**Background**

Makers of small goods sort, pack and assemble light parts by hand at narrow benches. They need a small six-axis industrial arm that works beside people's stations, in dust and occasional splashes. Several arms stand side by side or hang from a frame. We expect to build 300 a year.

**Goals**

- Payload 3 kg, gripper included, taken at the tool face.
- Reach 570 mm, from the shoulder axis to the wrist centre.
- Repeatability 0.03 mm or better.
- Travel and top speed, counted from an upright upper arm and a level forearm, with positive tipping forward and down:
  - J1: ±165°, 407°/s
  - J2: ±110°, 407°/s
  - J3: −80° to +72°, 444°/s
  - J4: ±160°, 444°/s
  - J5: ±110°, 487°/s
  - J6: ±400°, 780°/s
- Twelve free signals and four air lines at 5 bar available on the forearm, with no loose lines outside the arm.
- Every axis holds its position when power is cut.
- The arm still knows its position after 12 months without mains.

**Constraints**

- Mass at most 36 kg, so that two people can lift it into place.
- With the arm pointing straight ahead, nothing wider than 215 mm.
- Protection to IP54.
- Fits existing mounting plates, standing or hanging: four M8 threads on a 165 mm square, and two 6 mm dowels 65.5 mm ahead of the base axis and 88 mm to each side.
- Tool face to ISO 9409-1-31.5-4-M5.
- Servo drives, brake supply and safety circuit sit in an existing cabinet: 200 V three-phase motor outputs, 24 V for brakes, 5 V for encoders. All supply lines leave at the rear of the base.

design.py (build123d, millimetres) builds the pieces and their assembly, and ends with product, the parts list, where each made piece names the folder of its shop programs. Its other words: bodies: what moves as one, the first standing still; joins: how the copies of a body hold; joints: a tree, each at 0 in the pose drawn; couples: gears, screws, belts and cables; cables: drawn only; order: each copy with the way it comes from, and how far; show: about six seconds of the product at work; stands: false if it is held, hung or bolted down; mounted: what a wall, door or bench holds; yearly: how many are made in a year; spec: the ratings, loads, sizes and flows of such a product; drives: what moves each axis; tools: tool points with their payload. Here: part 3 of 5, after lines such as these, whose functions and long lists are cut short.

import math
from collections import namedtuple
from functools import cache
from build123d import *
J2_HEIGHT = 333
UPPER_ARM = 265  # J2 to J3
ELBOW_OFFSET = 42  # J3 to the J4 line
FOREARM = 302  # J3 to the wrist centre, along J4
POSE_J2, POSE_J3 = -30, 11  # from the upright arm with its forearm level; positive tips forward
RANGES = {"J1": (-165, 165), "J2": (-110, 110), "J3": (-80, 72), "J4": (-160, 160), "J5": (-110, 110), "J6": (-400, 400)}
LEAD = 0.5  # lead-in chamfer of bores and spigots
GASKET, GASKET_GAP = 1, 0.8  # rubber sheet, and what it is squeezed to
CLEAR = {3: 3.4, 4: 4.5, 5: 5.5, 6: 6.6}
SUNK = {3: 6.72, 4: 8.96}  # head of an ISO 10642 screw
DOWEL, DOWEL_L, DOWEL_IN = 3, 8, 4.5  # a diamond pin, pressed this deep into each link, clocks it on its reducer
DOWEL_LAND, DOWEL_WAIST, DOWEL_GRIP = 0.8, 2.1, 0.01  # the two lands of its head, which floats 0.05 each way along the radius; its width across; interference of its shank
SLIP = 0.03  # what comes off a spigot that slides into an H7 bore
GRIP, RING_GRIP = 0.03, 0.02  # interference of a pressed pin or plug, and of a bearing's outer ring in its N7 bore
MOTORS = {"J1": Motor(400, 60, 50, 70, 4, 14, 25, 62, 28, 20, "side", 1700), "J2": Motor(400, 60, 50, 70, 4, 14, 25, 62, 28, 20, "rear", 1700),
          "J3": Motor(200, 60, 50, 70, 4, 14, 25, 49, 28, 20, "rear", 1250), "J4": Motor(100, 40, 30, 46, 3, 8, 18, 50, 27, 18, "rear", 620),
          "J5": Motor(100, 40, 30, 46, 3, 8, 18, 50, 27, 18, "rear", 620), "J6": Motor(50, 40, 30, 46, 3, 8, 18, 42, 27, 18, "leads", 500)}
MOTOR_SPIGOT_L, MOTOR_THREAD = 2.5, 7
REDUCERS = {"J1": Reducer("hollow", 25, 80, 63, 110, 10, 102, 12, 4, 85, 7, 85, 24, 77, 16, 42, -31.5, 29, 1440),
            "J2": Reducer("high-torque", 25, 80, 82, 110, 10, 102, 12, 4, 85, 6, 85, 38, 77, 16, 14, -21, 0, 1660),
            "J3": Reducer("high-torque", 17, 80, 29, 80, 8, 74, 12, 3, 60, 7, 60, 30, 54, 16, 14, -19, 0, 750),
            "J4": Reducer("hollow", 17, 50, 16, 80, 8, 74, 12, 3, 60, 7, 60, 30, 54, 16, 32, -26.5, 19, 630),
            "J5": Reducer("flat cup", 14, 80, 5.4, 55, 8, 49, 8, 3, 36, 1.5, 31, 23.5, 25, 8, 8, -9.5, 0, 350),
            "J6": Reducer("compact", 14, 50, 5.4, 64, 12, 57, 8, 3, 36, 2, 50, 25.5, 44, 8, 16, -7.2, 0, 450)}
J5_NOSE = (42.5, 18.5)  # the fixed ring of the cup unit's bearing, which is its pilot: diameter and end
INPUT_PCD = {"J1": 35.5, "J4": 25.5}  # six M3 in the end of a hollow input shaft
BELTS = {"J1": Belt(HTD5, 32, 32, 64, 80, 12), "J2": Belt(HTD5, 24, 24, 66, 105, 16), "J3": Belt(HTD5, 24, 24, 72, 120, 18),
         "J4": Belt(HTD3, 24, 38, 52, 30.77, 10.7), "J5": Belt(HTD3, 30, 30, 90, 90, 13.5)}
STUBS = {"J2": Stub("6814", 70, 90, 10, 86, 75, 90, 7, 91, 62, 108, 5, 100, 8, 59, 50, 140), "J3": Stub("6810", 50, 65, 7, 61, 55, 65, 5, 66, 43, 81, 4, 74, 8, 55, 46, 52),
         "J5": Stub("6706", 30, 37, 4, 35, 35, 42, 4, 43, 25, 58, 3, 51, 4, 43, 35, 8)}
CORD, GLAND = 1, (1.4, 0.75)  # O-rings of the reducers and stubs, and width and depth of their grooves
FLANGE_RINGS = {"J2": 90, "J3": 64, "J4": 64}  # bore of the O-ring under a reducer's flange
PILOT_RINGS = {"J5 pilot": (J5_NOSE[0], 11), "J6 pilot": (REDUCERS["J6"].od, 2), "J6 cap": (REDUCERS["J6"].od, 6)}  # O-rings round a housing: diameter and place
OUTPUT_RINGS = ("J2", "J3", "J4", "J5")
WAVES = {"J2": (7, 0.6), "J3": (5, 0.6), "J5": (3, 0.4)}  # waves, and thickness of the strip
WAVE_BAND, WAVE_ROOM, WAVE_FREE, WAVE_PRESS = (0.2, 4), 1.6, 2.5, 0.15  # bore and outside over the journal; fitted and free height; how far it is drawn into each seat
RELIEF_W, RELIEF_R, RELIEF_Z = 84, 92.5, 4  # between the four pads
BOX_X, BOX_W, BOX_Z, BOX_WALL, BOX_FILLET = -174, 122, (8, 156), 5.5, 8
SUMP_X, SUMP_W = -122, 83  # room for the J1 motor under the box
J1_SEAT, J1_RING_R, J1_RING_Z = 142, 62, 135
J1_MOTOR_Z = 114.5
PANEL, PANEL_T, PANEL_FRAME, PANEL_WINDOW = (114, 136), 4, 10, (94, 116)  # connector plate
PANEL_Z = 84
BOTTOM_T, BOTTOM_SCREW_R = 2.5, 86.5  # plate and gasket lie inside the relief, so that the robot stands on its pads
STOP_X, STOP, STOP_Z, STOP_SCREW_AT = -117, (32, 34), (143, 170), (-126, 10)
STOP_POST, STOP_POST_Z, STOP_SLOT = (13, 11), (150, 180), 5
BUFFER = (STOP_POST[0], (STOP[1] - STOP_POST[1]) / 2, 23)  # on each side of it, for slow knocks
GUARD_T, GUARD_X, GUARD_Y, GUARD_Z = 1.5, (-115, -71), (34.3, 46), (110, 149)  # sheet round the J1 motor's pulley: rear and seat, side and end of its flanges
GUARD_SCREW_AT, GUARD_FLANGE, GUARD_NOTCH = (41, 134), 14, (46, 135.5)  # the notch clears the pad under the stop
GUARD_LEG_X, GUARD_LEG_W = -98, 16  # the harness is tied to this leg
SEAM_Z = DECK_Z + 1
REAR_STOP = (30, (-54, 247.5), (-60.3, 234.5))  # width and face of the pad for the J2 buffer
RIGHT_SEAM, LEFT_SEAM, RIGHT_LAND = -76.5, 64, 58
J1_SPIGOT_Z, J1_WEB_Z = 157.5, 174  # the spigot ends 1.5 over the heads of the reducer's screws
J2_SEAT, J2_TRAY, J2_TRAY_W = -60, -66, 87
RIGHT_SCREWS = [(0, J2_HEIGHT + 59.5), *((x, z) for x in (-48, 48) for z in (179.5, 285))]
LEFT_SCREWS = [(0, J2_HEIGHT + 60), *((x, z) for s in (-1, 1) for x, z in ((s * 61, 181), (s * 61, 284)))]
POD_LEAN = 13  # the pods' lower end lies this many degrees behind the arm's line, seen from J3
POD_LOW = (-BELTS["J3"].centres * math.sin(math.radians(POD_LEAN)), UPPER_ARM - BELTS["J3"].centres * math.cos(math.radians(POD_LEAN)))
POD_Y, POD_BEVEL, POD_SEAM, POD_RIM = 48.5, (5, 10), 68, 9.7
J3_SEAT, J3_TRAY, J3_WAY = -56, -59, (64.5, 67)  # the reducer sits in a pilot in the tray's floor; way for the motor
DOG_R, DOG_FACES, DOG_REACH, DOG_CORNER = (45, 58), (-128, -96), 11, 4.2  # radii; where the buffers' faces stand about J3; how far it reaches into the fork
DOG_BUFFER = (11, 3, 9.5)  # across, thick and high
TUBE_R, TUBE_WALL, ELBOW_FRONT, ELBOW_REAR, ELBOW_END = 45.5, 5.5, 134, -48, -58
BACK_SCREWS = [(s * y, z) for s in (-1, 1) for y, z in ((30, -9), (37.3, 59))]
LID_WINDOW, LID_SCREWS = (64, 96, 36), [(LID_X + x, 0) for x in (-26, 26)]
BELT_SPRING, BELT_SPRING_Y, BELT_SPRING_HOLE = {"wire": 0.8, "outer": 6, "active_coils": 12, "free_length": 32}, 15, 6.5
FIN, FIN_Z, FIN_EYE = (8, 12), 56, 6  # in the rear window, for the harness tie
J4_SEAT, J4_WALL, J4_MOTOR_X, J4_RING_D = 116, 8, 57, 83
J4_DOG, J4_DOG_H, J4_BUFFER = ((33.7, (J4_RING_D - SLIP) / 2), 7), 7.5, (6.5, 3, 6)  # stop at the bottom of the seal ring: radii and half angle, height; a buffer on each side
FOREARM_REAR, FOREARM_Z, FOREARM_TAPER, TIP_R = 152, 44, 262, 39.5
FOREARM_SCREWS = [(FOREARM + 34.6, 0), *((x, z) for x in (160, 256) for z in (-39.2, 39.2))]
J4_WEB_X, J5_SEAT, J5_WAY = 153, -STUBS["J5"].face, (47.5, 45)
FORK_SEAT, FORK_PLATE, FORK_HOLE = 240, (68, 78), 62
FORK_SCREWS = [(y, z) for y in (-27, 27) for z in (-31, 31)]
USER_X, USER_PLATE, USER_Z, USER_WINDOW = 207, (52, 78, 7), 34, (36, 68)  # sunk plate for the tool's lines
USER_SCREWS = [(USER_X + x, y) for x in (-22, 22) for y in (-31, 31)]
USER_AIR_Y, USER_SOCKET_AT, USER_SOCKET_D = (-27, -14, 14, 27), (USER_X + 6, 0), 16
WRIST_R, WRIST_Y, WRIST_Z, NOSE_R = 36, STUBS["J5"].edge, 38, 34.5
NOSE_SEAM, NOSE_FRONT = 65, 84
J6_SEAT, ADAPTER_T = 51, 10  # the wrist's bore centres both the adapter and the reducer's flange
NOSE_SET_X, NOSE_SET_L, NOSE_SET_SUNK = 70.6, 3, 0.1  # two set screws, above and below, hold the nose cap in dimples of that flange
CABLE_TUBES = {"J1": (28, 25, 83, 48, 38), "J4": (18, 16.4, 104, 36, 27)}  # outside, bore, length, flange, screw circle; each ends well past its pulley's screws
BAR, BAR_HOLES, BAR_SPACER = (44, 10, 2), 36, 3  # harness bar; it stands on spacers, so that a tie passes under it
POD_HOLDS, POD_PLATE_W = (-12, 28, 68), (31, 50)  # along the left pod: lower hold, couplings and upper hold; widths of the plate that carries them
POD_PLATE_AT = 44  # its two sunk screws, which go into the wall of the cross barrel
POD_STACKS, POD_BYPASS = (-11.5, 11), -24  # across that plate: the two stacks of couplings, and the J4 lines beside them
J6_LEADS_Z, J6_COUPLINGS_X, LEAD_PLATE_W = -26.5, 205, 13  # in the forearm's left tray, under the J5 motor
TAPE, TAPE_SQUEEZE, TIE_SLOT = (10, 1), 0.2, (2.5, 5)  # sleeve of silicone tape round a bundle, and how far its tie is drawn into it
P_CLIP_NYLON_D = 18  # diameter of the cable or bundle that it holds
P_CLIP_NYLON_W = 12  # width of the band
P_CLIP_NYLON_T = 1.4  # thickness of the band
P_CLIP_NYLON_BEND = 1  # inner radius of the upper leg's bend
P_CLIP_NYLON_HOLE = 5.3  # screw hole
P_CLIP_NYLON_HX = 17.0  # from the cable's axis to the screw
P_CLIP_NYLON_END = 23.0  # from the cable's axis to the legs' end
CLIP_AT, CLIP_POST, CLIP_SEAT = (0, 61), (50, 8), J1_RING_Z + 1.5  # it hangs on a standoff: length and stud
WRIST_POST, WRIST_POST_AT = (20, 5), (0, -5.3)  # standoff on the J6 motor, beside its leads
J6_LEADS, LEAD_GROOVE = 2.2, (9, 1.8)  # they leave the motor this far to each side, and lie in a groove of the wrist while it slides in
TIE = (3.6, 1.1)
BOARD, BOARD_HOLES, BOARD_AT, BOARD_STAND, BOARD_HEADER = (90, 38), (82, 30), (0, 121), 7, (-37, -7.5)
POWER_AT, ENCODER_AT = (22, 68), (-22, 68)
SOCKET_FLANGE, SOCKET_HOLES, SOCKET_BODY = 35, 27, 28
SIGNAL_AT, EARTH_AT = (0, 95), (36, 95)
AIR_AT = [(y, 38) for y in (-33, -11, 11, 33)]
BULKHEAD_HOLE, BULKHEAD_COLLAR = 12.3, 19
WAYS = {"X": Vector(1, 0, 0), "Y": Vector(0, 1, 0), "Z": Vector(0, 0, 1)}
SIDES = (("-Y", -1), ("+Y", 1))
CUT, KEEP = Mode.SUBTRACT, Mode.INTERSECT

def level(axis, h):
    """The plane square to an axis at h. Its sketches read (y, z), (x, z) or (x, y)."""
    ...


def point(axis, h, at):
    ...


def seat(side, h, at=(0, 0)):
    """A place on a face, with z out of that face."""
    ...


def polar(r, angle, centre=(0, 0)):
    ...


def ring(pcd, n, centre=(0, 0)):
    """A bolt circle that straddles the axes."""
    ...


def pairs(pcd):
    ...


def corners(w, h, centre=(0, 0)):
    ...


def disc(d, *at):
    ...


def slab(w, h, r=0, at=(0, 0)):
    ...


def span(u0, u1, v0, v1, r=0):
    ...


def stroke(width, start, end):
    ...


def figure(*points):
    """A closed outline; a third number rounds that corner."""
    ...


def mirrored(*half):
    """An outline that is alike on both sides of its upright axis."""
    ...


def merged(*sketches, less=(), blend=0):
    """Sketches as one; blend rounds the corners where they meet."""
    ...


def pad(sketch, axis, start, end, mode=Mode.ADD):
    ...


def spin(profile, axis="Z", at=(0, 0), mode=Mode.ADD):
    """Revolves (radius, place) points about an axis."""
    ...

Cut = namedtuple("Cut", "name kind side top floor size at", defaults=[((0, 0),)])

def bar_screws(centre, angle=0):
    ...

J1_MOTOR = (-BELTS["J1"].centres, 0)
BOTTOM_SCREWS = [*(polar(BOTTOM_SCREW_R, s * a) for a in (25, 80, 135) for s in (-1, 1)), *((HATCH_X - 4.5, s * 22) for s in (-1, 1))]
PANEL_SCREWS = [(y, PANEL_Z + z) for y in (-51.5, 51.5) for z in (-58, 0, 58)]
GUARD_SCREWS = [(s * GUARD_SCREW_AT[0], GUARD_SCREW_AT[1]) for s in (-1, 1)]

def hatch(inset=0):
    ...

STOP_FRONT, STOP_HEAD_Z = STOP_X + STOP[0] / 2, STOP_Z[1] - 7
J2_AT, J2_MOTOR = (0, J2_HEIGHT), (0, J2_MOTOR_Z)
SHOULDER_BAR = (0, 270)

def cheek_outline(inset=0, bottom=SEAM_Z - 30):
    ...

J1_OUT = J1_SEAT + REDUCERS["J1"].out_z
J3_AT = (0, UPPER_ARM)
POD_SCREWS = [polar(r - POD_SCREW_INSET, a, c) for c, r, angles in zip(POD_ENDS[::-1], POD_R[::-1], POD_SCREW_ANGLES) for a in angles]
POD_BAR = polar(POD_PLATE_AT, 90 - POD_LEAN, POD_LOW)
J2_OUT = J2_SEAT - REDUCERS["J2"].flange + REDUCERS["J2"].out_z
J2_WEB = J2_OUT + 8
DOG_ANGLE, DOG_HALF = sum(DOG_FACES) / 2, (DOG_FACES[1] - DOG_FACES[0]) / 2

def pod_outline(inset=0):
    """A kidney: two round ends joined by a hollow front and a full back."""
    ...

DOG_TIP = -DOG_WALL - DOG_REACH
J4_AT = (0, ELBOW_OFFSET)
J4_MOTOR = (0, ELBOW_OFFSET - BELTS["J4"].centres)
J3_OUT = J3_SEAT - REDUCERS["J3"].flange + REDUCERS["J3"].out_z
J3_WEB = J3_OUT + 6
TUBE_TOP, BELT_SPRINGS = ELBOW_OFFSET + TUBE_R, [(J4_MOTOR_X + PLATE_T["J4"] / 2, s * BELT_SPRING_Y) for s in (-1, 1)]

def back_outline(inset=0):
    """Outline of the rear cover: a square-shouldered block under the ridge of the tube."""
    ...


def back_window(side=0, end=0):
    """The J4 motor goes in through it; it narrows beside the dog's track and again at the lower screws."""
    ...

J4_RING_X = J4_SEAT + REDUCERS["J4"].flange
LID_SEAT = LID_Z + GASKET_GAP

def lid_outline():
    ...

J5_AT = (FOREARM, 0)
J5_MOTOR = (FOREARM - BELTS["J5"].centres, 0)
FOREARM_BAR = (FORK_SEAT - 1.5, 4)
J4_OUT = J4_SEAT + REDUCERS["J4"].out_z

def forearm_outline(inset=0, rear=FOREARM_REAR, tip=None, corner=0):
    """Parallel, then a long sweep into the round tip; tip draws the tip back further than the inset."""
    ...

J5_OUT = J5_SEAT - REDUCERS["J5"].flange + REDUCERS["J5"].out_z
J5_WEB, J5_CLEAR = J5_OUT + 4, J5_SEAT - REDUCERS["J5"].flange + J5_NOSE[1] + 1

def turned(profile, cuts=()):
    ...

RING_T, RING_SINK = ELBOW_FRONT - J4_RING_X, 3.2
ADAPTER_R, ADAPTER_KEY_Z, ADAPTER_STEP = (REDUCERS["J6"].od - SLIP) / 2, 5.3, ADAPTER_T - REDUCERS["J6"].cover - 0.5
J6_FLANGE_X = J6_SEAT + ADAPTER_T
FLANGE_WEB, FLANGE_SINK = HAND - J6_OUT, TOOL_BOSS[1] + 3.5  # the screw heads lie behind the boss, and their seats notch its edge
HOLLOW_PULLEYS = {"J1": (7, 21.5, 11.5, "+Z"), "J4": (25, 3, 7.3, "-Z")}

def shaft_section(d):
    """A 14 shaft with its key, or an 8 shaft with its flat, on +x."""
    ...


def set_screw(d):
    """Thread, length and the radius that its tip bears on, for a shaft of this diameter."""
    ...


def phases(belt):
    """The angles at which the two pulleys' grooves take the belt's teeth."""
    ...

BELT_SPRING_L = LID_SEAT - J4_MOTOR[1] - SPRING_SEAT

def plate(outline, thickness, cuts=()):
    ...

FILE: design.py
def bottom_outline():
    return merged(disc(2 * RELIEF_R - 1.5), span(SUMP_X - 0.3, 0, 1 - SUMP_W / 2, SUMP_W / 2 - 1, 5), blend=4)


BOTTOM_CUTS = [Cut("screw holes", "sink", "-Z", 0, BOTTOM_T, 3, BOTTOM_SCREWS)]


def make_bottom_plate():
    return plate(bottom_outline(), BOTTOM_T, BOTTOM_CUTS)


SOCKET_SCREWS = [p for at in (POWER_AT, ENCODER_AT) for p in corners(SOCKET_HOLES, SOCKET_HOLES, at)]
BOARD_SCREWS = corners(*BOARD_HOLES, BOARD_AT)
PANEL_CUTS = [Cut("socket and standoff threads", "tap through", "+Z", PANEL_T, 0, 3, SOCKET_SCREWS + BOARD_SCREWS), Cut("earth thread", "tap through", "+Z", PANEL_T, 0, 4, [EARTH_AT])]


def panel_outline():
    return merged(slab(*PANEL, 6, (0, PANEL_Z)), less=[disc(CLEAR[4], *PANEL_SCREWS), disc(SOCKET_BODY + 0.6, POWER_AT, ENCODER_AT), disc(BULKHEAD_HOLE, SIGNAL_AT, *AIR_AT)])


def make_connector_plate():
    return plate(panel_outline(), PANEL_T, PANEL_CUTS)


FORK_PLATE_T = 2


def fork_plate_outline():
    return merged(slab(*FORK_PLATE, 10), less=[disc(CLEAR[3], *FORK_SCREWS)])


def make_fork_plate():
    return plate(fork_plate_outline(), FORK_PLATE_T)


USER_PORTS = [(USER_X + x, y) for x, y in zip((8, -6, -6, 8), USER_AIR_Y)]
USER_CUTS = [Cut("screw holes", "sink", "+Z", USER_PLATE[2], 0, 3, USER_SCREWS), Cut("air ports", "tap through", "+Z", USER_PLATE[2], 0, 5, USER_PORTS),
             Cut("socket thread", "tap through", "+Z", USER_PLATE[2], 0, USER_SOCKET_D, [USER_SOCKET_AT])]


def user_outline():
    return slab(*USER_PLATE[:2], 6, (USER_X, 0))


def make_user_plate():
    return plate(user_outline(), USER_PLATE[2], USER_CUTS)


def gasket(outside, inside, screws, thread, width=3):
    """A rubber frame, with a land of this width round each screw."""
    land = merged(inside, less=[disc(CLEAR[thread] + 2 * width, *screws)])
    return merged(outside, less=[land, disc(CLEAR[thread], *screws)])


def shoulder_gasket_outline(s):
    screws = LEFT_SCREWS if s > 0 else RIGHT_SCREWS
    if s > 0:
        frame = lambda inset: merged(cheek_outline(inset + 2.4), less=[span(-100, 100, 0, SEAM_Z + inset + 0.5)])
        return gasket(frame(0), frame(6), screws, 4, 5)
    frame = lambda inset, side: merged(cheek_outline(inset + 1), less=[span(-100, 100, 0, SEAM_Z + inset + 0.5), span(side, 100, 0, 420), span(-100, -side, 0, 420)])
    return gasket(frame(0, RIGHT_LAND), frame(7, RIGHT_LAND - 5), screws, 4)


GASKETS = {
    "Right shoulder gasket": lambda: shoulder_gasket_outline(-1),
    "Left shoulder gasket": lambda: shoulder_gasket_outline(1),
    "Arm gasket": lambda: gasket(pod_outline(1.5), pod_outline(POD_RIM - 2), POD_SCREWS, 4),
    "Elbow gasket": lambda: gasket(back_outline(0.4), back_window(), BACK_SCREWS, 4),
    "Forearm gasket": lambda: gasket(forearm_outline(0.3, FOREARM_REAR + 0.3, corner=3), forearm_outline(6, FOREARM_REAR + 6, corner=3), FOREARM_SCREWS, 4),
    "Bottom gasket": lambda: gasket(bottom_outline(), hatch(), BOTTOM_SCREWS, 3, 2),
    "Connector gasket": lambda: gasket(slab(*PANEL, 6, (0, PANEL_Z)), slab(*PANEL_WINDOW, 6, (0, PANEL_Z)), PANEL_SCREWS, 4, 2),
    "Socket gasket": lambda: merged(slab(SOCKET_FLANGE, SOCKET_FLANGE, 4), less=[disc(SOCKET_BODY + 0.6), disc(CLEAR[3], *corners(SOCKET_HOLES, SOCKET_HOLES))]),
    "Union gasket": lambda: merged(disc(BULKHEAD_COLLAR), less=[disc(BULKHEAD_HOLE)]),
    "Fork gasket": lambda: gasket(slab(*FORK_PLATE, 10), disc(FORK_HOLE), FORK_SCREWS, 3),
    "User gasket": lambda: gasket(user_outline(), slab(*USER_WINDOW, 5, (USER_X, 0)), USER_SCREWS, 3, 2),
    "Belt gasket": lambda: gasket(lid_outline(), span(BELT_SPRINGS[0][0] - 3.5, LID_WINDOW[1], -BELT_SPRING_Y - 3.5, BELT_SPRING_Y + 3.5, 2), LID_SCREWS, 3, 2),
}

@cache
def make_gasket(name):
    return plate(GASKETS[name](), GASKET)


BOARD_T, CELL_X, BOARD_PEG = 1.6, 2, 3.8  # the middle of the holder for an IEC R14 (C) cell, and the holes that fix it
BOARD_PEGS = [(CELL_X + s * 15.9, 0) for s in (-1, 1)]


def make_battery_board():
    return plate(merged(slab(*BOARD, 2), less=[disc(3.2, *corners(*BOARD_HOLES)), disc(BOARD_PEG, *BOARD_PEGS)]), BOARD_T)


# ================================================================ bought units
# crimp plugs, small enough to be drawn through the cable tubes on their lines; a motor takes two, side by side
PLUG_SIZES, PLUG_H, PLUG_NOSE = {"power": (8.5, 10), "encoder": (6, 8), "signal": (6.5, 8)}, 8, 4
PLUGS, RECEPTACLE_L, AIR_COUPLING = {"power": (4.5, 3), "encoder": (-4, 3)}, 12, (8.5, 25)
REAR_PLUG, REAR_NOSE, REAR_GRIP = (26, 14), (22, 6), 0.01  # on the back of the power and the encoder socket, where a hand pushes them home
RUN = 0.3  # round what turns inside a bought unit


def motor_length(m):
    return m.stator + m.brake + m.encoder


def plug_seat(m):
    """z = 0 is the motor's face, and its shaft points up."""
    return seat("-X", -m.frame / 2, (0, -m.stator - 9)) if m.socket != "rear" else seat("-Z", -motor_length(m))


def plug_nose(kind, grip=0):
    """One corner is cut off, as a key."""
    a, b = ((side + grip) / 2 - 0.6 for side in PLUG_SIZES[kind])
    return figure((-a, -b), (a, -b), (a, b - 1.5), (a - 1.5, b), (-a, b))


def plug_sockets(m):
    for kind, at in PLUGS.items():
        extrude(plug_seat(m) * Pos(*at) * plug_nose(kind), -PLUG_NOSE, mode=CUT)


def motor_section(m, inset=0):
    a, c = m.frame / 2 - inset, m.frame / 14 + inset
    return figure(*(p for k, l in ((1, 1), (-1, 1), (-1, -1), (1, -1)) for p in ((k * a, l * (a - c)), (k * (a - c), l * a))[::k * l]))


def make_motor_stator(joint):
    m = MOTORS[joint]
    with BuildPart() as stator:
        pad(motor_section(m), "Z", 0, -MOTOR_THREAD - 1)
        pad(motor_section(m, 0.5), "Z", -MOTOR_THREAD - 1, -m.stator)
        spin([(0, 0), ((m.spigot - SLIP) / 2, 0), ((m.spigot - SLIP) / 2, MOTOR_SPIGOT_L - LEAD), ((m.spigot - SLIP) / 2 - LEAD, MOTOR_SPIGOT_L), (0, MOTOR_SPIGOT_L)])
        pad(disc(m.shaft + 2 * RUN), "Z", 5, -m.stator, CUT)
        pad(disc(m.frame / 2 + 2 * RUN), "Z", -10 + RUN, 6 - m.stator - RUN, CUT)
        pad(disc(m.screw, *ring(m.pcd, 4)), "Z", 0, -MOTOR_THREAD - 0.5, CUT)
    return stator.part


def make_motor_rotor(joint):
    m = MOTORS[joint]
    with BuildPart() as rotor:
        pad(disc(m.shaft), "Z", MOTOR_SPIGOT_L + 1, -m.stator - m.brake - 5)
        pad(shaft_section(m.shaft), "Z", MOTOR_SPIGOT_L + 1, m.shaft_l)
        pad(disc(m.frame / 2), "Z", -10, 6 - m.stator)
        pad(disc(m.frame * 0.6), "Z", -m.stator - 4, -m.stator - 7)  # brake disc
    return rotor.part


def make_motor_brake(joint):
    m = MOTORS[joint]
    with BuildPart() as brake:
        pad(motor_section(m), "Z", -m.stator, -m.stator - m.brake)
        pad(disc(m.shaft + 2 * RUN), "Z", -m.stator, -m.stator - m.brake, CUT)
        pad(disc(m.frame * 0.6 + 2 * RUN), "Z", -m.stator - 4 + RUN, -m.stator - 7 - RUN, CUT)
        if m.socket == "side":
            plug_sockets(m)
        if m.socket == "leads":
            extrude(plug_seat(m) * stroke(4, (-J6_LEADS, 0), (J6_LEADS, 0)), -PLUG_NOSE, mode=CUT)
            extrude(plug_seat(m) * disc(3, WRIST_POST_AT), -WRIST_POST[1] - 1, mode=CUT)
    return brake.part


def make_motor_encoder(joint):
    m = MOTORS[joint]
    with BuildPart() as encoder:
        pad(motor_section(m, 1.5), "Z", -m.stator - m.brake, -motor_length(m))
        pad(disc(m.shaft + 2 * RUN), "Z", -m.stator - m.brake, -m.stator - m.brake - 5 - RUN, CUT)
        if m.socket == "rear":
            plug_sockets(m)
    return encoder.part


@cache
def make_plug(kind):
    with BuildPart() as plug:
        pad(slab(*PLUG_SIZES[kind], 1.5), "Z", 0, PLUG_H)
        pad(plug_nose(kind, GRIP), "Z", 0, -PLUG_NOSE)
    return plug.part


@cache
def make_receptacle(kind):
    """The other half of an in-line coupling."""
    with BuildPart() as receptacle:
        pad(slab(*PLUG_SIZES[kind], 1.5), "Z", 0, -RECEPTACLE_L)
        pad(plug_nose(kind), "Z", 0, -PLUG_NOSE, CUT)
    return receptacle.part


@cache
def make_air_coupling():
    r, end = (size / 2 for size in AIR_COUPLING)
    return turned([(2, -end), (r - 1, -end), (r - 1, 2 - end), (r, 2 - end), (r, end - 2), (r - 1, end - 2), (r - 1, end), (2, end)])


def rear_nose(grip=0):
    """A flat is its key."""
    d = REAR_NOSE[0] + grip
    return merged(disc(d), less=[span(-d, d, d / 2 - 2, d)])


def make_rear_plug():
    with BuildPart() as plug:
        pad(disc(REAR_PLUG[0]), "Z", 0, REAR_PLUG[1])
        pad(rear_nose(REAR_GRIP), "Z", 0, -REAR_NOSE[1])
    return plug.part


def flange_holes(joint):
    r = REDUCERS[joint]
    return pairs(r.pcd) if joint == "J6" else ring(r.pcd, r.n)


def output_holes(joint):
    r = REDUCERS[joint]
    return pairs(r.out_pcd) if joint == "J6" else ring(r.out_pcd, r.out_n)


def journal(r):
    """The input's diameter where it passes through the cover."""
    return r.bore + 5 if r.bore else r.in_d


def flange_ring_z(joint):
    """The middle of the O-ring in the face on which a reducer is seated."""
    return REDUCERS[joint].flange - GLAND[1] / 2 if joint in STUBS else GLAND[1] / 2


def output_ring_z(joint):
    return REDUCERS[joint].out_z - 2.2


def gland(r, z, across, along):
    spin([(r - across / 2, z - along / 2), (r + across / 2, z - along / 2), (r + across / 2, z + along / 2), (r - across / 2, z + along / 2)], mode=CUT)


NOSE_SET_R = NOSE_R - NOSE_SET_SUNK - NOSE_SET_L  # floor of the dimples for the nose cap's screws


def make_reducer_housing(joint):
    r = REDUCERS[joint]
    od, cover, nose = ((d - SLIP) / 2 for d in (r.od, r.cover_d, J5_NOSE[0]))
    front = [(nose, r.flange), (nose, J5_NOSE[1] - LEAD), (nose - LEAD, J5_NOSE[1]), (r.out_d / 2 + RUN, J5_NOSE[1])] if joint == "J5" else [(r.out_d / 2 + RUN, r.flange)]
    with BuildPart() as housing:
        spin([(journal(r) / 2 + RUN, -r.cover), (cover - LEAD, -r.cover), (cover, LEAD - r.cover), (cover, 0), (od - 0.3, 0), (od, 0.3), (od, r.flange - LEAD), (od - LEAD, r.flange),
              *front, (r.out_d / 2 + RUN, 2), (journal(r) / 2 + RUN, 2)])
        pad(disc(CLEAR[r.screw], *flange_holes(joint)), "Z", 0, r.flange, CUT)
        if joint in FLANGE_RINGS:
            gland((FLANGE_RINGS[joint] + CORD) / 2, flange_ring_z(joint), *GLAND)
        for d, z in (place for name, place in PILOT_RINGS.items() if name.startswith(joint)):
            gland((d - GLAND[1]) / 2, z, *GLAND[::-1])
        for s in (-1, 1) if joint == "J6" else ():
            pad(disc(3.1, (0, NOSE_SET_X - J6_FLANGE_X)), "Y", s * NOSE_SET_R, s * r.od, CUT)
    return housing.part


def wave_generator(r):
    """Radius, start and end of the disc that works the flexspline."""
    return r.out_pcd / 2 - r.screw - 1, 4, r.out_z - 7


def make_reducer_output(joint):
    r = REDUCERS[joint]
    out, (wave, _, end) = (r.out_d - SLIP) / 2, wave_generator(r)
    middle = [(journal(r) / 2 + RUN, r.out_z), (journal(r) / 2 + RUN, end + RUN)] if r.bore else [(0, r.out_z), (0, end + RUN)]
    with BuildPart() as output:
        spin([(out, 2 + RUN), (out, r.out_z - LEAD), (out - LEAD, r.out_z), *middle, (wave + RUN, end + RUN), (wave + RUN, 2 + RUN)])
        pad(disc(r.screw, *output_holes(joint)), "Z", r.out_z, r.out_z - 2.5 * r.screw, CUT)
        pad(disc(DOWEL, (r.out_pcd / 2, 0)), "Z", r.out_z, r.out_z - DOWEL_IN, CUT)
        if joint in OUTPUT_RINGS:
            gland((r.out_d - GLAND[1]) / 2, output_ring_z(joint), *GLAND[::-1])
    return output.part


J6_SET_Z = ADAPTER_KEY_Z - ADAPTER_T


def make_reducer_input(joint):
    r = REDUCERS[joint]
    wave, start, end = wave_generator(r)
    with BuildPart() as shaft:
        pad(disc(2 * wave), "Z", start, end)
        if r.bore:
            pad(disc(journal(r)), "Z", r.in_z, r.out_z - 1)
            pad(disc(r.in_d - SLIP), "Z", r.in_z, -r.cover - RUN)
            pad(disc(r.bore), "Z", r.in_z, r.out_z, CUT)
            pad(disc(3, *ring(INPUT_PCD[joint], 6)), "Z", r.in_z, r.in_z + 6, CUT)
        elif joint == "J6":
            pad(disc(r.in_d), "Z", r.in_z, start)
            pad(disc(MOTORS[joint].shaft), "Z", r.in_z, MOTORS[joint].shaft_l - ADAPTER_T + 1, CUT)
            pad(disc(3, (0, J6_SET_Z)), "X", 0, r.in_d, CUT)
        else:
            pad(disc(r.in_d), "Z", start, -r.cover - RUN)
            pad(shaft_section(r.in_d), "Z", -r.cover - RUN, r.in_z)
    return shaft.part


def make_bearing_ring(joint, outer):
    """A sealed thin-section ball bearing; the outer ring carries the balls here."""
    s = STUBS[joint]
    r0, r1, w = s.d / 2, s.od / 2, s.width
    split, ball, land = r0 + (r1 - r0) * 0.36, (r1 - r0) * 0.27, r1 - (r1 - r0) * 0.27
    with BuildPart() as race:
        if outer:
            spin([(split + 0.1, 0.6), (land, 0.6), (land, 0), (r1 - 0.2, 0), (r1, 0.2), (r1, w - 0.2), (r1 - 0.2, w), (land, w), (land, w - 0.6), (split + 0.1, w - 0.6),
                  (split + 0.1, w / 2 + ball), (split + 0.1 - ball * 0.4, w / 2), (split + 0.1, w / 2 - ball)])
        else:
            spin([(r0 + 0.2, 0), (split, 0), (split, w / 2 - ball), (split - ball * 0.4, w / 2), (split, w / 2 + ball), (split, w), (r0 + 0.2, w), (r0, w - 0.2), (r0, 0.2)])
    return race.part


def make_lip_seal(d, od, w):
    """z = 0 is the side that faces the inside of the joint; the lip is drawn 0.2 into its shaft and the rubber jacket 0.15 into its bore."""
    r, h = d / 2 - 0.2, (od - d) / 2 + 0.35
    return turned([(r + a * h, b * w) for a, b in ((0.92, 0), (1, 0.1), (1, 1), (0.3, 1), (0.22, 0.7), (0, 0.5), (0, 0.32), (0.2, 0.12), (0.42, 0.12), (0.45, 0.7), (0.74, 0.7), (0.74, 0))])


def wave_force(joint):
    """The preload in newtons, at the fitted height: about 2% of the bearing's load rating, with the strip under 1100 MPa."""
    (waves, thick), (bore, od) = WAVES[joint], (STUBS[joint].d + k for k in WAVE_BAND)
    return 207000 * (od - bore) / 2 * thick ** 3 * waves ** 4 * (WAVE_FREE - WAVE_ROOM) / (2.4 * ((od + bore) / 2) ** 3) * od / bore


def make_wave_washer(joint):
    """At its fitted height; z = 0 is the middle of its room."""
    waves, thick = WAVES[joint]
    swing, steps = (WAVE_ROOM - thick) / 2 + WAVE_PRESS, 8 * waves
    rims = [Edge.make_spline([(*polar((STUBS[joint].d + over) / 2, k * 360 / steps), swing * math.cos(k * math.pi / 4) - thick / 2) for k in range(steps)], periodic=True) for over in WAVE_BAND]
    with BuildPart() as washer:
        add(Solid.extrude(Face.make_surface_from_curves(*rims), (0, 0, thick)))
    return washer.part


def make_o_ring(bore, cord):
    with BuildPart() as o_ring:
        Torus((bore + cord) / 2, cord / 2)
    return o_ring.part


def hexagon(flats):
    with BuildSketch() as sketch:
        RegularPolygon(flats / 2, 6, major_radius=False)
    return sketch.sketch


SOCKET_REAR, SOCKET_T, BULKHEAD_REAR, USER_REAR = 14, 3, 16, 13.5


def make_flange_socket(length):
    """Circular feed-through with a square flange, which takes a plug on each side; z = 0 is the panel's outer face."""
    with BuildPart() as socket:
        pad(merged(slab(SOCKET_FLANGE, SOCKET_FLANGE, 4), less=[disc(CLEAR[3], *corners(SOCKET_HOLES, SOCKET_HOLES))]), "Z", 0, SOCKET_T)
        pad(disc(SOCKET_BODY), "Z", -SOCKET_REAR, length)
        pad(merged(disc(SOCKET_BODY - 4), less=[span(-1.5, 1.5, SOCKET_BODY / 2 - 4, 20)]), "Z", length, SOCKET_T + 3, CUT)
        extrude(seat("-Z", -SOCKET_REAR) * rear_nose(), -REAR_NOSE[1], mode=CUT)
    return socket.part


SIGNAL_THREAD, USER_THREAD, USER_SOCKET_H = (4, 14), 7, USER_PLATE[2] + 4.5  # free M12 x 1 threads for cordsets to IEC 61076-2-101: outside at the base, inside at the forearm
USER_ENTRY = 3.5 - USER_REAR
SIGNAL_REAR, USER_SIDE = seat("-Z", -BULKHEAD_REAR) * Rot(0, 0, 90), seat("-X", -USER_SOCKET_D / 2 - 2, (0, USER_ENTRY)) * Rot(0, 0, 90)  # where these two take a signal plug


@cache
def make_bulkhead(air):
    """An M12 x 1 body for a panel: air union or signal socket."""
    with BuildPart() as body:
        pad(disc(BULKHEAD_COLLAR), "Z", 0, 1)
        pad(hexagon(14), "Z", 1, SIGNAL_THREAD[0])
        pad(disc(12), "Z", -BULKHEAD_REAR, 0 if air else SIGNAL_THREAD[1])
        if air:
            pad(disc(10.5), "Z", SIGNAL_THREAD[0], 11)
        else:
            extrude(SIGNAL_REAR * plug_nose("signal"), -PLUG_NOSE, mode=CUT)
        pad(disc(4 if air else 8.3), "Z", SIGNAL_THREAD[1], -BULKHEAD_REAR if air else SIGNAL_THREAD[0], CUT)
    return body.part


@cache
def make_user_fitting(thread):
    """Screwed into the user plate from below, with its line leaving sideways: air elbow or signal socket."""
    with BuildPart() as fitting:
        pad(disc(thread), "Z", 0, USER_SOCKET_H if thread == USER_SOCKET_D else 3.5)
        pad(hexagon(thread + 3), "Z", 0, -4)
        pad(disc(thread + 4), "Z", -4, -USER_REAR)
        if thread == USER_SOCKET_D:
            extrude(USER_SIDE * slab(*PLUG_SIZES["signal"], 1.5), -PLUG_NOSE)
            extrude(USER_SIDE * plug_nose("signal"), -PLUG_NOSE, mode=CUT)
            pad(merged(disc(12), less=[disc(8.2)]), "Z", USER_SOCKET_H, USER_SOCKET_H - USER_THREAD, CUT)
        else:
            pad(disc(4, (0, USER_ENTRY)), "X", 0, -thread, CUT)
            pad(disc(2.5), "Z", 4, 2 - USER_REAR, CUT)
    return fitting.part


CLIP_AXIS, CLIP_LEGS = P_CLIP_NYLON_D / 2 + P_CLIP_NYLON_T, 2 * P_CLIP_NYLON_T + 0.2  # heights of the bundle and of the upper leg over the clip's foot


def make_p_clip_nylon_band():
    r, b = P_CLIP_NYLON_D / 2 + P_CLIP_NYLON_T / 2, P_CLIP_NYLON_BEND + P_CLIP_NYLON_T / 2  # to the middle of the band: the loop, the upper leg's bend
    zl, zu = r + P_CLIP_NYLON_T / 2, 1.5 * P_CLIP_NYLON_T + 0.2
    fall = math.asin((zl - zu - b) / (r + b))
    xb = (r + b) * math.cos(fall)
    deg = math.degrees(fall)
    with BuildPart() as band:
        with BuildLine(Plane.XZ) as path:
            Line((P_CLIP_NYLON_END, P_CLIP_NYLON_T / 2), (0, P_CLIP_NYLON_T / 2))
            CenterArc((0, zl), r, -90, -270 - deg)
            CenterArc((xb, zu + b), b, 180 - deg, 90 + deg)
            Line((xb, zu), (P_CLIP_NYLON_END, zu))
        with BuildSketch(Plane(origin=(P_CLIP_NYLON_END, 0, P_CLIP_NYLON_T / 2), x_dir=(0, 1, 0), z_dir=(-1, 0, 0))):
            Rectangle(P_CLIP_NYLON_W, P_CLIP_NYLON_T)
        sweep(path=path.line)
        with Locations((P_CLIP_NYLON_HX, 0)):
            Cylinder(P_CLIP_NYLON_HOLE / 2, 10, mode=Mode.SUBTRACT)
        fillet(band.edges().filter_by(Axis.Z).group_by(Axis.X)[-1], 0.4 * P_CLIP_NYLON_W)  # the legs' rounded ends
    return band.part


# ================================================================ what holds the harness
LAY, BEND = 4, 3.1  # pitch of the lines in a bundle; bend radius in diameters
LINES = {"power": (4, "orange plastic"), "encoder": (3.5, "green plastic"), "signal": (4, "black plastic"), "air": (4, "blue plastic"), "plus": (1.3, "red plastic"), "minus": (1.3, "black plastic"),
         "earth": (2.4, "yellow plastic")}
J4_BUNDLE, J4_TWIST = 14.6, -100  # the nine lines that pass J4, laid up round, and how they lie in the elbow


def kind_of(line):
    return next(kind for kind in LINES if kind in line)


def laid_up(r, start, *names):
    return {name: polar(r, start + k * 360 / len(names)) for k, name in enumerate(names)}


def j4_round(twist=0):
    """Those nine, with the J4 motor's own two lying against them."""
    r = (J4_BUNDLE / LAY - 1) / 2
    return {"signals": (0, 0), **laid_up(r, twist, "air 4", "J6 encoder", "J6 power", "J5 power", "J5 encoder", "air 1", "air 2", "air 3"),
            "J4 power": polar(r + 0.76, twist - 67.5), "J4 encoder": polar(r + 0.7, twist - 22.5)}


def in_rows(*rows):
    """Five lines to a row, from the top."""
    return {name: (a, b) for b, row in zip((1, 0, -1), rows) for a, name in enumerate(row, -2)}


# places in the bundle, in pitches: three rows on the bars; two rows beside the J4 motor; round in the base
ROWS = in_rows(("J2 encoder", "air 1", "J5 encoder", "J5 power", "J2 power"), ("J4 power", "air 2", "signals", "J6 power", "J3 power"), ("J4 encoder", "air 3", "air 4", "J6 encoder", "J3 encoder"))
TWO_ROWS = {"J4 power": (-3, 0), **in_rows((), ("air 2", "air 1", "signals", "J5 encoder", "J5 power"), ("J4 encoder", "air 3", "air 4", "J6 encoder", "J6 power"))}
ROUND = {**laid_up(0.72, 0, "J6 power", "signals", "air 3", "air 4"),
         **laid_up((P_CLIP_NYLON_D / LAY - 1) / 2, 15, "J2 power", "J5 power", "J5 encoder", "air 1", "air 2", "J2 encoder", "J4 power", "J4 encoder", "J6 encoder", "J3 encoder", "J3 power")}
# couplings lie in stacks: columns, each from the plate upward
STACKS = {"Union": (("air 3", "air 2"), ("air 4", "air 1")), "Coupling": (("J6 encoder", "signals", "J5 encoder"), ("J6 power", "J5 power")), "J6 coupling": (("J6 power", "J6 encoder"),)}
PRESSED = LINES["encoder"][0] / 2  # a sleeve lies on the thinnest lines, and so presses the others
ELBOW_TIE_AT = (ELBOW_REAR + FIN[0] / 2, FIN_Z - 8)
ELBOW_LEAN = math.degrees(math.atan2(-ELBOW_TIE_AT[0], ELBOW_TIE_AT[1]))


def wrapped(points, r):
    """What a band takes in that is drawn round circles of this radius."""
    def side(points):
        kept = []
        for p in map(Vector, points):
            while len(kept) > 1 and (kept[-1] - kept[-2]).cross(p - kept[-2]).Z < 1e-6:
                kept.pop()
            kept.append(p)
        return [(p.X, p.Y) for p in kept[:-1]]
    hull = side(sorted(points)) + side(sorted(points, reverse=True))
    return offset(figure(*hull), r) if len(hull) > 2 else stroke(2 * r, *hull)


def lying(slots):
    """The middles of lines, over the plate that their sleeve lies on."""
    low = min(b for _, b in slots)
    return [(a * LAY, (b - low) * LAY + PRESSED + TAPE[1]) for a, b in slots]


def rows_from(joint):
    return lying([slot for name, slot in ROWS.items() if not "J1" <= name < joint])


# the lines in each sleeve; x runs across the plate and y up from it
BUNDLES = {"Base": lying([(b, -a) for a, b in ROUND.values()]), "Shoulder": rows_from("J2"), "Lower arm": rows_from("J3"), "Upper arm": rows_from("J4"), "J6 lead": lying([(-0.475, 0), (0.475, 0)]),
           "Elbow": [(a * LAY, b * LAY) for a, b in j4_round(J4_TWIST + ELBOW_LEAN).values()]}


def coupling_size(line):
    """Width and height as it lies."""
    return AIR_COUPLING[:1] * 2 if kind_of(line) == "air" else PLUG_SIZES[kind_of(line)][::-1]


def stacked(stack):
    """The middle of each coupling in a stack."""
    widths, spots = [coupling_size(column[0])[0] for column in STACKS[stack]], {}
    for k, column in enumerate(STACKS[stack]):
        heights = [coupling_size(line)[1] for line in column]
        spots.update({line: (sum(widths[:k]) + (widths[k] - sum(widths)) / 2, sum(heights[:n]) + heights[n] / 2) for n, line in enumerate(column)})
    return spots


def gripped(hold):
    """The middles and the radius of the corners that a tie closes on: those of a sleeve, which it squeezes, or of a stack of couplings."""
    if hold in BUNDLES:
        return BUNDLES[hold], PRESSED + TAPE[1] - TAPE_SQUEEZE
    r = AIR_COUPLING[0] / 2 if hold == "Union" else 1.5
    return [p for line, at in stacked(hold).items() for p in corners(*(side - 2 * r for side in coupling_size(line)), at)], r - GRIP


def tie_slots(hold, across=0, along=0):
    points, r = gripped(hold)
    return merged(*(slab(*TIE_SLOT, 0, (across + x + s * (r + TIE_SLOT[0] / 2), along)) for s, (x, _) in ((-1, min(points)), (1, max(points)))))


def make_sleeve(hold):
    return plate(merged(wrapped(BUNDLES[hold], PRESSED + TAPE[1]), less=[wrapped(BUNDLES[hold], PRESSED)]), TAPE[0])


def cable_tie(loop, head):
    """Drawn closed round a loop, with its ratchet head at a point of it."""
    return plate(merged(offset(loop, TIE[1]), slab(5, 5, 1, head), less=[loop]), TIE[0])


def make_plate_tie(hold, thickness=BAR[2], head_on_top=True):
    """Down through two slots and round the back of the plate."""
    points, r = gripped(hold)
    loop = merged(wrapped(points + [(x, -10) for x, _ in points], r), less=[span(-30, 30, -30, -thickness)])
    x, y = max(points, key=lambda p: p[1]) if head_on_top else min(points, key=lambda p: (round(p[0]), -p[1]))
    return cable_tie(loop, (x, y + r + 2) if head_on_top else (x - r - 2, y))


def make_elbow_tie():
    """Round the sleeve and through the fin's eye; the origin is the bundle's middle."""
    r, eye = PRESSED + TAPE[1] - TAPE_SQUEEZE, FIN_Z - ELBOW_TIE_AT[1] + FIN_EYE - math.sqrt(FIN_EYE ** 2 - TIE[0] ** 2) / 2
    over_fin = [polar(r, 270 - s * 45, (s * FIN[0] / 2, eye)) for s in (-1, 1)]
    return cable_tie(wrapped(BUNDLES["Elbow"] + over_fin, r), polar(J4_BUNDLE / 2 + 2.5, -10))


def make_forearm_tie():
    """Round the J4 tube's half shell and the bundle in it."""
    d = CABLE_TUBES["J4"][0]
    return cable_tie(merged(disc(d), less=[span(-d, d, J4_BUNDLE / 2, d)]), (0, J4_BUNDLE / 2 + 2))


def make_wrist_tie():
    """Round the standoff on the J6 motor and that motor's two leads."""
    side = [polar(STANDOFFS[3] / math.sqrt(3), -60, WRIST_POST_AT), polar(STANDOFFS[3] / math.sqrt(3), 0, WRIST_POST_AT), (4.3, -1), (4.3, 2, 1.5)]
    return cable_tie(figure(*side, *((-p[0], *p[1:]) for p in side[::-1])), (0, 4))


def bar_outline():
    """The plates that carry ties have their origin between their two screws; the lines run toward -y."""
    return merged(slab(*BAR[:2], 3), less=[disc(CLEAR[3], *bar_screws((0, 0))), tie_slots("Shoulder")])


def make_harness_bar():
    return plate(bar_outline(), BAR[2])


POD_TIES = {"Lower arm": (0, POD_PLATE_AT - POD_HOLDS[0]), **{stack: (across, POD_PLATE_AT - POD_HOLDS[1]) for stack, across in zip(STACKS, POD_STACKS)}, "Upper arm": (0, POD_PLATE_AT - POD_HOLDS[2])}
LEAD_TIES = {"J6 coupling": (FOREARM_BAR[1] - J6_LEADS_Z, FOREARM_BAR[0] - J6_COUPLINGS_X), "J6 lead": (FOREARM_BAR[1] - J6_LEADS_Z, 0)}


def coupling_plate_outline():
    """Its narrow end leaves room for a finger at the J3 motor's plugs."""
    (narrow, wide), rim, end, step = (w / 2 for w in POD_PLATE_W), BAR[1] / 2, POD_TIES["Lower arm"][1], POD_TIES["Union"][1] + 12
    outline = mirrored((wide, POD_TIES["Upper arm"][1] - rim, 3), (wide, step, 3), (narrow, step, 3), (narrow, end + rim, 3))
    between = span(POD_STACKS[0] + 9, POD_STACKS[1] - 10, *(POD_TIES["Union"][1] + s * TIE_SLOT[1] / 2 for s in (-1, 1)))
    return merged(outline, less=[between, *(tie_slots(hold, *at) for hold, at in POD_TIES.items())])


COUPLING_PLATE_CUTS = [Cut("screw holes", "sink", "+Z", BAR[2], 0, 3, bar_screws((0, 0)))]


def make_coupling_plate():
    return plate(coupling_plate_outline(), BAR[2], COUPLING_PLATE_CUTS)


def lead_plate_outline():
    (across, along), rim, half = LEAD_TIES["J6 coupling"], BAR[1] / 2, LEAD_PLATE_W / 2
    outline = figure((-BAR[0] / 2, -rim, 3), (across + half, -rim, 2), (across + half, along + 10, 3), (across - half, along + 10, 3), (across - half, rim + 2, 2), (across - half - 2, rim), (-BAR[0] / 2, rim, 3))
    return merged(outline, less=[disc(CLEAR[3], *bar_screws((0, 0))), *(tie_slots(hold, *at) for hold, at in LEAD_TIES.items())])


def make_lead_plate():
    return plate(lead_plate_outline(), BAR[2])


CLIP_Z = CLIP_SEAT - CLIP_POST[0]
LANE_Y, LANE_Z = CLIP_AT[1] - P_CLIP_NYLON_HX, CLIP_Z - CLIP_AXIS  # the harness runs past the J1 motor here
GUARD_FOOT = LANE_Z - 15


def guard_side(s):
    """Seen from the side: the wall, the tab that is bent out as a flange, and on the left the leg."""
    (rear, front), (low, high), z = GUARD_X, GUARD_Z, GUARD_SCREW_AT[1]
    wall = [span(rear, front - 3 * GUARD_T, low, high), span(rear, front, z - GUARD_FLANGE / 2, z + GUARD_FLANGE / 2)]
    leg = span(GUARD_LEG_X - GUARD_LEG_W / 2, GUARD_LEG_X + GUARD_LEG_W / 2, GUARD_FOOT, high - 4, 3)
    return merged(*wall, leg, less=[Pos(GUARD_LEG_X, LANE_Z) * Rot(0, 0, -90) * tie_slots("Base")]) if s > 0 else merged(*wall)


def guard_notch():
    width, floor = GUARD_NOTCH
    return span(-width / 2, width / 2, floor, GUARD_Z[1] + 5, 3)


def make_belt_guard():
    (rear, front), (side, end), t = GUARD_X, GUARD_Y, GUARD_T
    hat = mirrored((side, rear, 2 * t), (side, front - t, t), (end, front - t), (end, front), (side - t, front, 2 * t), (side - t, rear + t, t))
    with BuildPart() as guard:
        pad(hat.rotate(Axis.Z, -90), "Z", GUARD_FOOT, GUARD_Z[1])
        with BuildPart(mode=KEEP):
            for _, s in SIDES:
                pad(guard_side(s), "Y", 0, s * end)
        pad(guard_notch(), "X", rear, rear + t, CUT)
        pad(disc(CLEAR[4], *GUARD_SCREWS), "X", front - t, front, CUT)
    return guard.part


# ================================================================ standard parts
HEADS = {"ISO4762": {3: (5.5, 3, 2.5), 4: (7, 4, 3), 6: (10, 6, 5)}, "ISO7380": {3: (5.7, 1.65, 2), 4: (7.6, 2.2, 2.5), 5: (9.5, 2.75, 3)},
         "ISO10642": {3: (SUNK[3], 1.86, 2), 4: (SUNK[4], 2.48, 2.5)}}
STANDOFFS = {3: 5.5, 5: 8}  # across flats


@cache
def make_screw(standard, d, length):
    shank = [(0, -length), (d * 0.39, -length), (d / 2, d * 0.12 - length)]
    with BuildPart() as screw:
        if standard == "ISO4026":
            spin([*shank, (d / 2, 0), (0, 0)])
            pad(hexagon(d / 2), "Z", 0, -d * 0.6, CUT)
        else:
            across, high, key = HEADS[standard][d]
            r, top = across / 2, high * (standard != "ISO10642")
            head = {"ISO4762": [(d / 2, 0), (r, 0), (r, high * 0.9), (r * 0.9, high)], "ISO10642": [(d / 2, -high), (r, 0)],
                    "ISO7380": [(d / 2, 0), (r, 0), (r, high * 0.15), (r * 0.9, high * 0.4), (r * 0.68, high * 0.75), (key * 0.6, high)]}[standard]
            spin([*shank, *head, (0, top)])
            pad(hexagon(key), "Z", top, top - high * 0.6, CUT)
    return screw.part


@cache
def make_dowel():
    """The shank stands on z = 0 and the head hangs below. Its lands face along y, round the joint, so that it leaves the centring to the pilot."""
    shank, head, tip = DOWEL / 2, (DOWEL - SLIP) / 2, DOWEL_IN - DOWEL_L
    land = math.sqrt(head ** 2 - (DOWEL_LAND / 2) ** 2)
    with BuildPart() as pin:
        spin([(0, tip), (head - LEAD, tip), (head, tip + 2 * LEAD), (head, 0), (0, 0)])
        pad(mirrored((0, -DOWEL), (DOWEL_LAND / 2, -land), (DOWEL_WAIST / 2, 0), (DOWEL_LAND / 2, land), (0, DOWEL)), "Z", tip, 0, KEEP)
        spin([(0, 0), (shank, 0), (shank, DOWEL_IN - LEAD), (shank - LEAD, DOWEL_IN), (0, DOWEL_IN)])
    return pin.part


@cache
def make_panel_nut():
    return plate(merged(hexagon(18), less=[disc(12)]), 6)


@cache
def make_spacer(length):
    return plate(merged(disc(6), less=[disc(3.2)]), length)


@cache
def make_standoff(d, length, stud):
    with BuildPart() as standoff:
        pad(hexagon(STANDOFFS[d]), "Z", 0, length)
        pad(disc(d), "Z", 0, -stud)
        pad(disc(d), "Z", length, length - stud - 2, CUT)
    return standoff.part


@cache
def make_block(w, h, thickness):
    return plate(slab(w, h), thickness)


TAG_T, WASHER_T, SPRING_T = 0.8, 0.8, 0.5  # what the earth screw clamps


def make_washer(thickness):
    return plate(merged(disc(9), less=[disc(4.3)]), thickness)


def make_earth_tag():
    return plate(merged(disc(8), span(0, 14, -2.5, 2.5), less=[disc(4.3)]), TAG_T)


# ================================================================ where everything sits
FIXED = Location()  # base and shoulder, with J1 at 0
ARM = Pos(0, 0, J2_HEIGHT) * Rot(0, POSE_J2, 0)
ELBOW = ARM * Pos(0, 0, UPPER_ARM) * Rot(0, POSE_J3, 0)
FORE = ELBOW * Pos(0, 0, ELBOW_OFFSET)
WRIST = FORE * Pos(FOREARM, 0, 0)
FRAMES = {"base": FIXED, "shoulder": FIXED, "upper arm": ARM, "elbow": ELBOW, "forearm": FORE, "wrist": WRIST, "flange": WRIST}
JOINTS = list(RANGES)
CARRIER, CARRIED = dict(zip(JOINTS, FRAMES)), dict(zip(JOINTS, list(FRAMES)[1:]))
OVER = Rot(180, 0, 0)

# the face of each motor, with z along its shaft and x along its belt
MOTOR_AT = {"J1": seat("+Z", J1_MOTOR_Z, J1_MOTOR), "J2": seat("-Y", J2_TRAY, J2_MOTOR) * Rot(0, 0, 90), "J3": ARM * seat("-Y", J3_TRAY, POD_LOW) * Rot(0, 0, 90 - POD_LEAN),
            "J4": ELBOW * seat("+X", J4_MOTOR_X, J4_MOTOR) * Rot(0, 0, 90), "J5": FORE * seat("-Y", J5_SEAT, J5_MOTOR), "J6": WRIST * seat("+X", J6_SEAT) * Rot(0, 0, 180)}
# each reducer, with z toward its output; the output stands as the link that it carries does
REDUCER_AT = {"J1": seat("+Z", J1_SEAT), "J2": seat("+Y", J2_SEAT - REDUCERS["J2"].flange, J2_AT), "J3": ARM * seat("+Y", J3_SEAT - REDUCERS["J3"].flange, J3_AT),
              "J4": ELBOW * seat("+X", J4_SEAT, J4_AT), "J5": FORE * seat("+Y", J5_SEAT - REDUCERS["J5"].flange, J5_AT), "J6": WRIST * seat("+X", J6_FLANGE_X)}
OUTPUT_AT = {j: REDUCER_AT[j] * Rot(0, 0, {"J2": POSE_J2, "J3": POSE_J3}.get(j, 0)) for j in JOINTS}
BELT_AT = {j: MOTOR_AT[j] * Pos(0, 0, b.stand) for j, b in BELTS.items()}
ROTOR_AT = {j: MOTOR_AT[j] * Rot(0, 0, phases(BELTS[j])[0] if j in BELTS else 0) for j in JOINTS}
DRIVER_AT = {j: ROTOR_AT[j] * Pos(0, 0, b.stand) for j, b in BELTS.items()}
DRIVEN_AT = {j: BELT_AT[j] * Pos(b.centres, 0, 0) * Rot(0, 0, phases(b)[1]) for j, b in BELTS.items()}


def input_at(joint):
    """The input shaft."""
    turned_as = DRIVEN_AT.get(joint, ROTOR_AT[joint]) * (OVER if joint in STUBS else Location())
    return Location(Plane(REDUCER_AT[joint].position, Plane(turned_as).x_dir, Plane(turned_as).z_dir))


INPUT_AT = {j: input_at(j) for j in JOINTS}
HOLLOW_PULLEY_AT = {j: INPUT_AT[j] * Pos(0, 0, REDUCERS[j].in_z) for j in HOLLOW_PULLEYS}
STUB_AT = {j: FRAMES[CARRIER[j]] * seat("+Y", STUBS[j].face, at) for j, at in zip(STUBS, (J2_AT, J3_AT, J5_AT))}
STUB_SEAL_AT = {j: STUB_AT[j] * Pos(0, 0, s.edge - s.seal - s.face) for j, s in STUBS.items()}
BEARING_AT = {j: STUB_SEAL_AT[j] * Pos(0, 0, -WAVE_ROOM - s.width) for j, s in STUBS.items()}
PLUGS_AT = {j: MOTOR_AT[j] * plug_seat(m) for j, m in MOTORS.items()}
NOSE_AT, RING_AT = WRIST * seat("+X", NOSE_SEAM), ELBOW * seat("+X", J4_RING_X, J4_AT)

TUBE_AT = {"J1": seat("+Z", J1_WEB_Z), "J4": FORE * seat("+X", J4_WEB_X)}
BAR_AT = {"shoulder": seat("+Y", LEFT_SEAM, SHOULDER_BAR), "upper arm": ARM * seat("+Y", STUBS["J3"].face, POD_BAR) * Rot(0, 0, POD_LEAN),
          "forearm": FORE * seat("+Y", -J5_SEAT, FOREARM_BAR) * Rot(0, 0, 90)}
BARS = dict(zip(BAR_AT, ("Harness bar", "Coupling plate", "Lead plate")))
# each hold of the harness: its link, the piece that it is tied to, and its place, with z along the lines
Hold = namedtuple("Hold", "body host at")
HOLDS = {"Base": Hold("base", "Belt guard", Location(Plane((GUARD_LEG_X, GUARD_Y[0], LANE_Z), -WAYS["Z"], WAYS["X"]))),
         **{hold: Hold(body, BARS[body], BAR_AT[body] * Pos(*at, BAR_SPACER + BAR[2]) * Rot(90, 0, 0))
            for body, ties in zip(BARS, ({"Shoulder": (0, 0)}, POD_TIES, LEAD_TIES)) for hold, at in ties.items()},
         "Elbow": Hold("elbow", "Elbow housing", ELBOW * Location(level("Y", 0)) * Pos(*ELBOW_TIE_AT))}
# each coupling, with its plug toward the base; the tie lies on the receptacle, so that the plug can be drawn
COUPLINGS_AT = {(stack, line): HOLDS[stack].at * Pos(*at) * Rot(0, 180, 90) * Pos(0, 0, 0 if stack == "Union" else (RECEPTACLE_L - PLUG_H) / 2) for stack in STACKS for line, at in stacked(stack).items()}
PANEL_IN = BOX_X - GASKET_GAP
PANEL_OUT = PANEL_IN - PANEL_T
SOCKET_SEAT = PANEL_OUT - GASKET_GAP
BOTTOM_Z = RELIEF_Z - GASKET_GAP - BOTTOM_T
USER_PLATE_Z = USER_Z + GASKET_GAP
BOARD_X = PANEL_IN + BOARD_STAND
SOCKET_X = SOCKET_SEAT + SOCKET_REAR
USER_SOCKET_PLACE = FORE * Pos(*USER_SOCKET_AT, USER_PLATE_Z)
# each small plug: its link, the copy that it is latched in, and its place
Plug = namedtuple("Plug", "body host at")
PLUGGED = {kind: [Plug(CARRIER[j], f"{j} motor {'brake' if m.socket == 'side' else 'encoder'}-1", PLUGS_AT[j] * Pos(*at)) for j, m in MOTORS.items() if m.socket != "leads"] for kind, at in PLUGS.items()}
PLUGGED["signal"] = [Plug("base", "Signal socket-1", seat("-X", SOCKET_SEAT, SIGNAL_AT) * SIGNAL_REAR), Plug("forearm", "User socket-1", USER_SOCKET_PLACE * USER_SIDE)]
IN_LINE = {kind: [(stack, at) for (stack, line), at in COUPLINGS_AT.items() if kind_of(line) == kind] for kind in (*PLUG_SIZES, "air")}
for kind in PLUG_SIZES:
    PLUGGED[kind] += [Plug(HOLDS[stack].body, f"{kind.capitalize()} receptacle-{k}", at) for k, (stack, at) in enumerate(IN_LINE[kind], 1)]
DOG_AT = ARM * seat("-Y", J3_TRAY, J3_AT) * Rot(0, 0, DOG_ANGLE)
PAD_HIGH, PAD_LOW = (point("Y", 0, at) for at in REAR_STOP[1:])
REAR_STOP_AT = Location(Plane((PAD_HIGH + PAD_LOW) / 2, WAYS["Y"], (PAD_HIGH - PAD_LOW).cross(WAYS["Y"])))
BUFFERS_AT = {"J1": [Pos(STOP_FRONT - BUFFER[0] / 2, s * (STOP[1] - BUFFER[1]) / 2, STOP_POST_Z[1] - BUFFER[2]) for s in (-1, 1)],
              "J3": [DOG_AT * Rot(0, 0, s * DOG_HALF) * Pos(DOG_R[1] - 0.5 - DOG_BUFFER[0] / 2, -s * DOG_BUFFER[1] / 2, DOG_TIP) for s in (-1, 1)],
              "J4": [RING_AT * Rot(0, 0, s * J4_DOG[1] - 90) * Pos(J4_DOG[0][1] - J4_BUFFER[0] / 2, s * J4_BUFFER[1] / 2, RING_T + J4_DOG_H - J4_BUFFER[2]) for s in (-1, 1)]}
BELT_SPRINGS_AT = [ELBOW * Pos(*at, LID_SEAT - BELT_SPRING_L) for at in BELT_SPRINGS]
WEBS = {"J1": J1_WEB_Z - J1_OUT, "J2": J2_WEB - J2_OUT, "J3": J3_WEB - J3_OUT, "J4": J4_WEB_X - J4_OUT, "J5": J5_WEB - J5_OUT, "J6": FLANGE_WEB - FLANGE_SINK}
# each O-ring: the body that it belongs to, its bore and cord, its place
O_RINGS = {f"{name} O-ring": (CARRIER[name[:2]], (d - 2 * GLAND[1], CORD), REDUCER_AT[name[:2]] * Pos(0, 0, z)) for name, (d, z) in PILOT_RINGS.items()}
for j, bore in FLANGE_RINGS.items():
    O_RINGS[f"{j} flange O-ring"] = (CARRIER[j], (bore, CORD), REDUCER_AT[j] * Pos(0, 0, flange_ring_z(j)))
for j in OUTPUT_RINGS:
    O_RINGS[f"{j} output O-ring"] = (CARRIED[j], (REDUCERS[j].out_d - 2 * GLAND[1], CORD), OUTPUT_AT[j] * Pos(0, 0, output_ring_z(j)))
for j, s in STUBS.items():
    O_RINGS[f"{j} stub O-ring"] = (CARRIER[j], (s.pilot + CORD, CORD), STUB_AT[j] * Pos(0, 0, -GLAND[1] / 2))


def o_ring(name):
    _, size, place = O_RINGS[name]
    return place * make_o_ring(*size)


def on(place, z, spots):
    return [place * Pos(*at, z) for at in spots]


def faces(frame, side, h, spots):
    return [frame * seat(side, h, at) for at in spots]


def hold_at(hold, width):
    return HOLDS[hold].at * Pos(0, 0, -width / 2)


def gasket_at(frame, axis, face, outward):
    """A gasket lies in its gap, squeezed alike on both sides."""
    middle = face + outward * GASKET_GAP / 2
    return frame * Location(level(axis, middle)) * Pos(0, 0, -GASKET / 2)


def set_screw_at(place, shaft):
    _, length, tip = set_screw(shaft)
    return place * seat("+X", tip + length)


# each set of screws: the body that it belongs to, standard, thread, length, places
Screws = namedtuple("Screws", "body standard d length at")
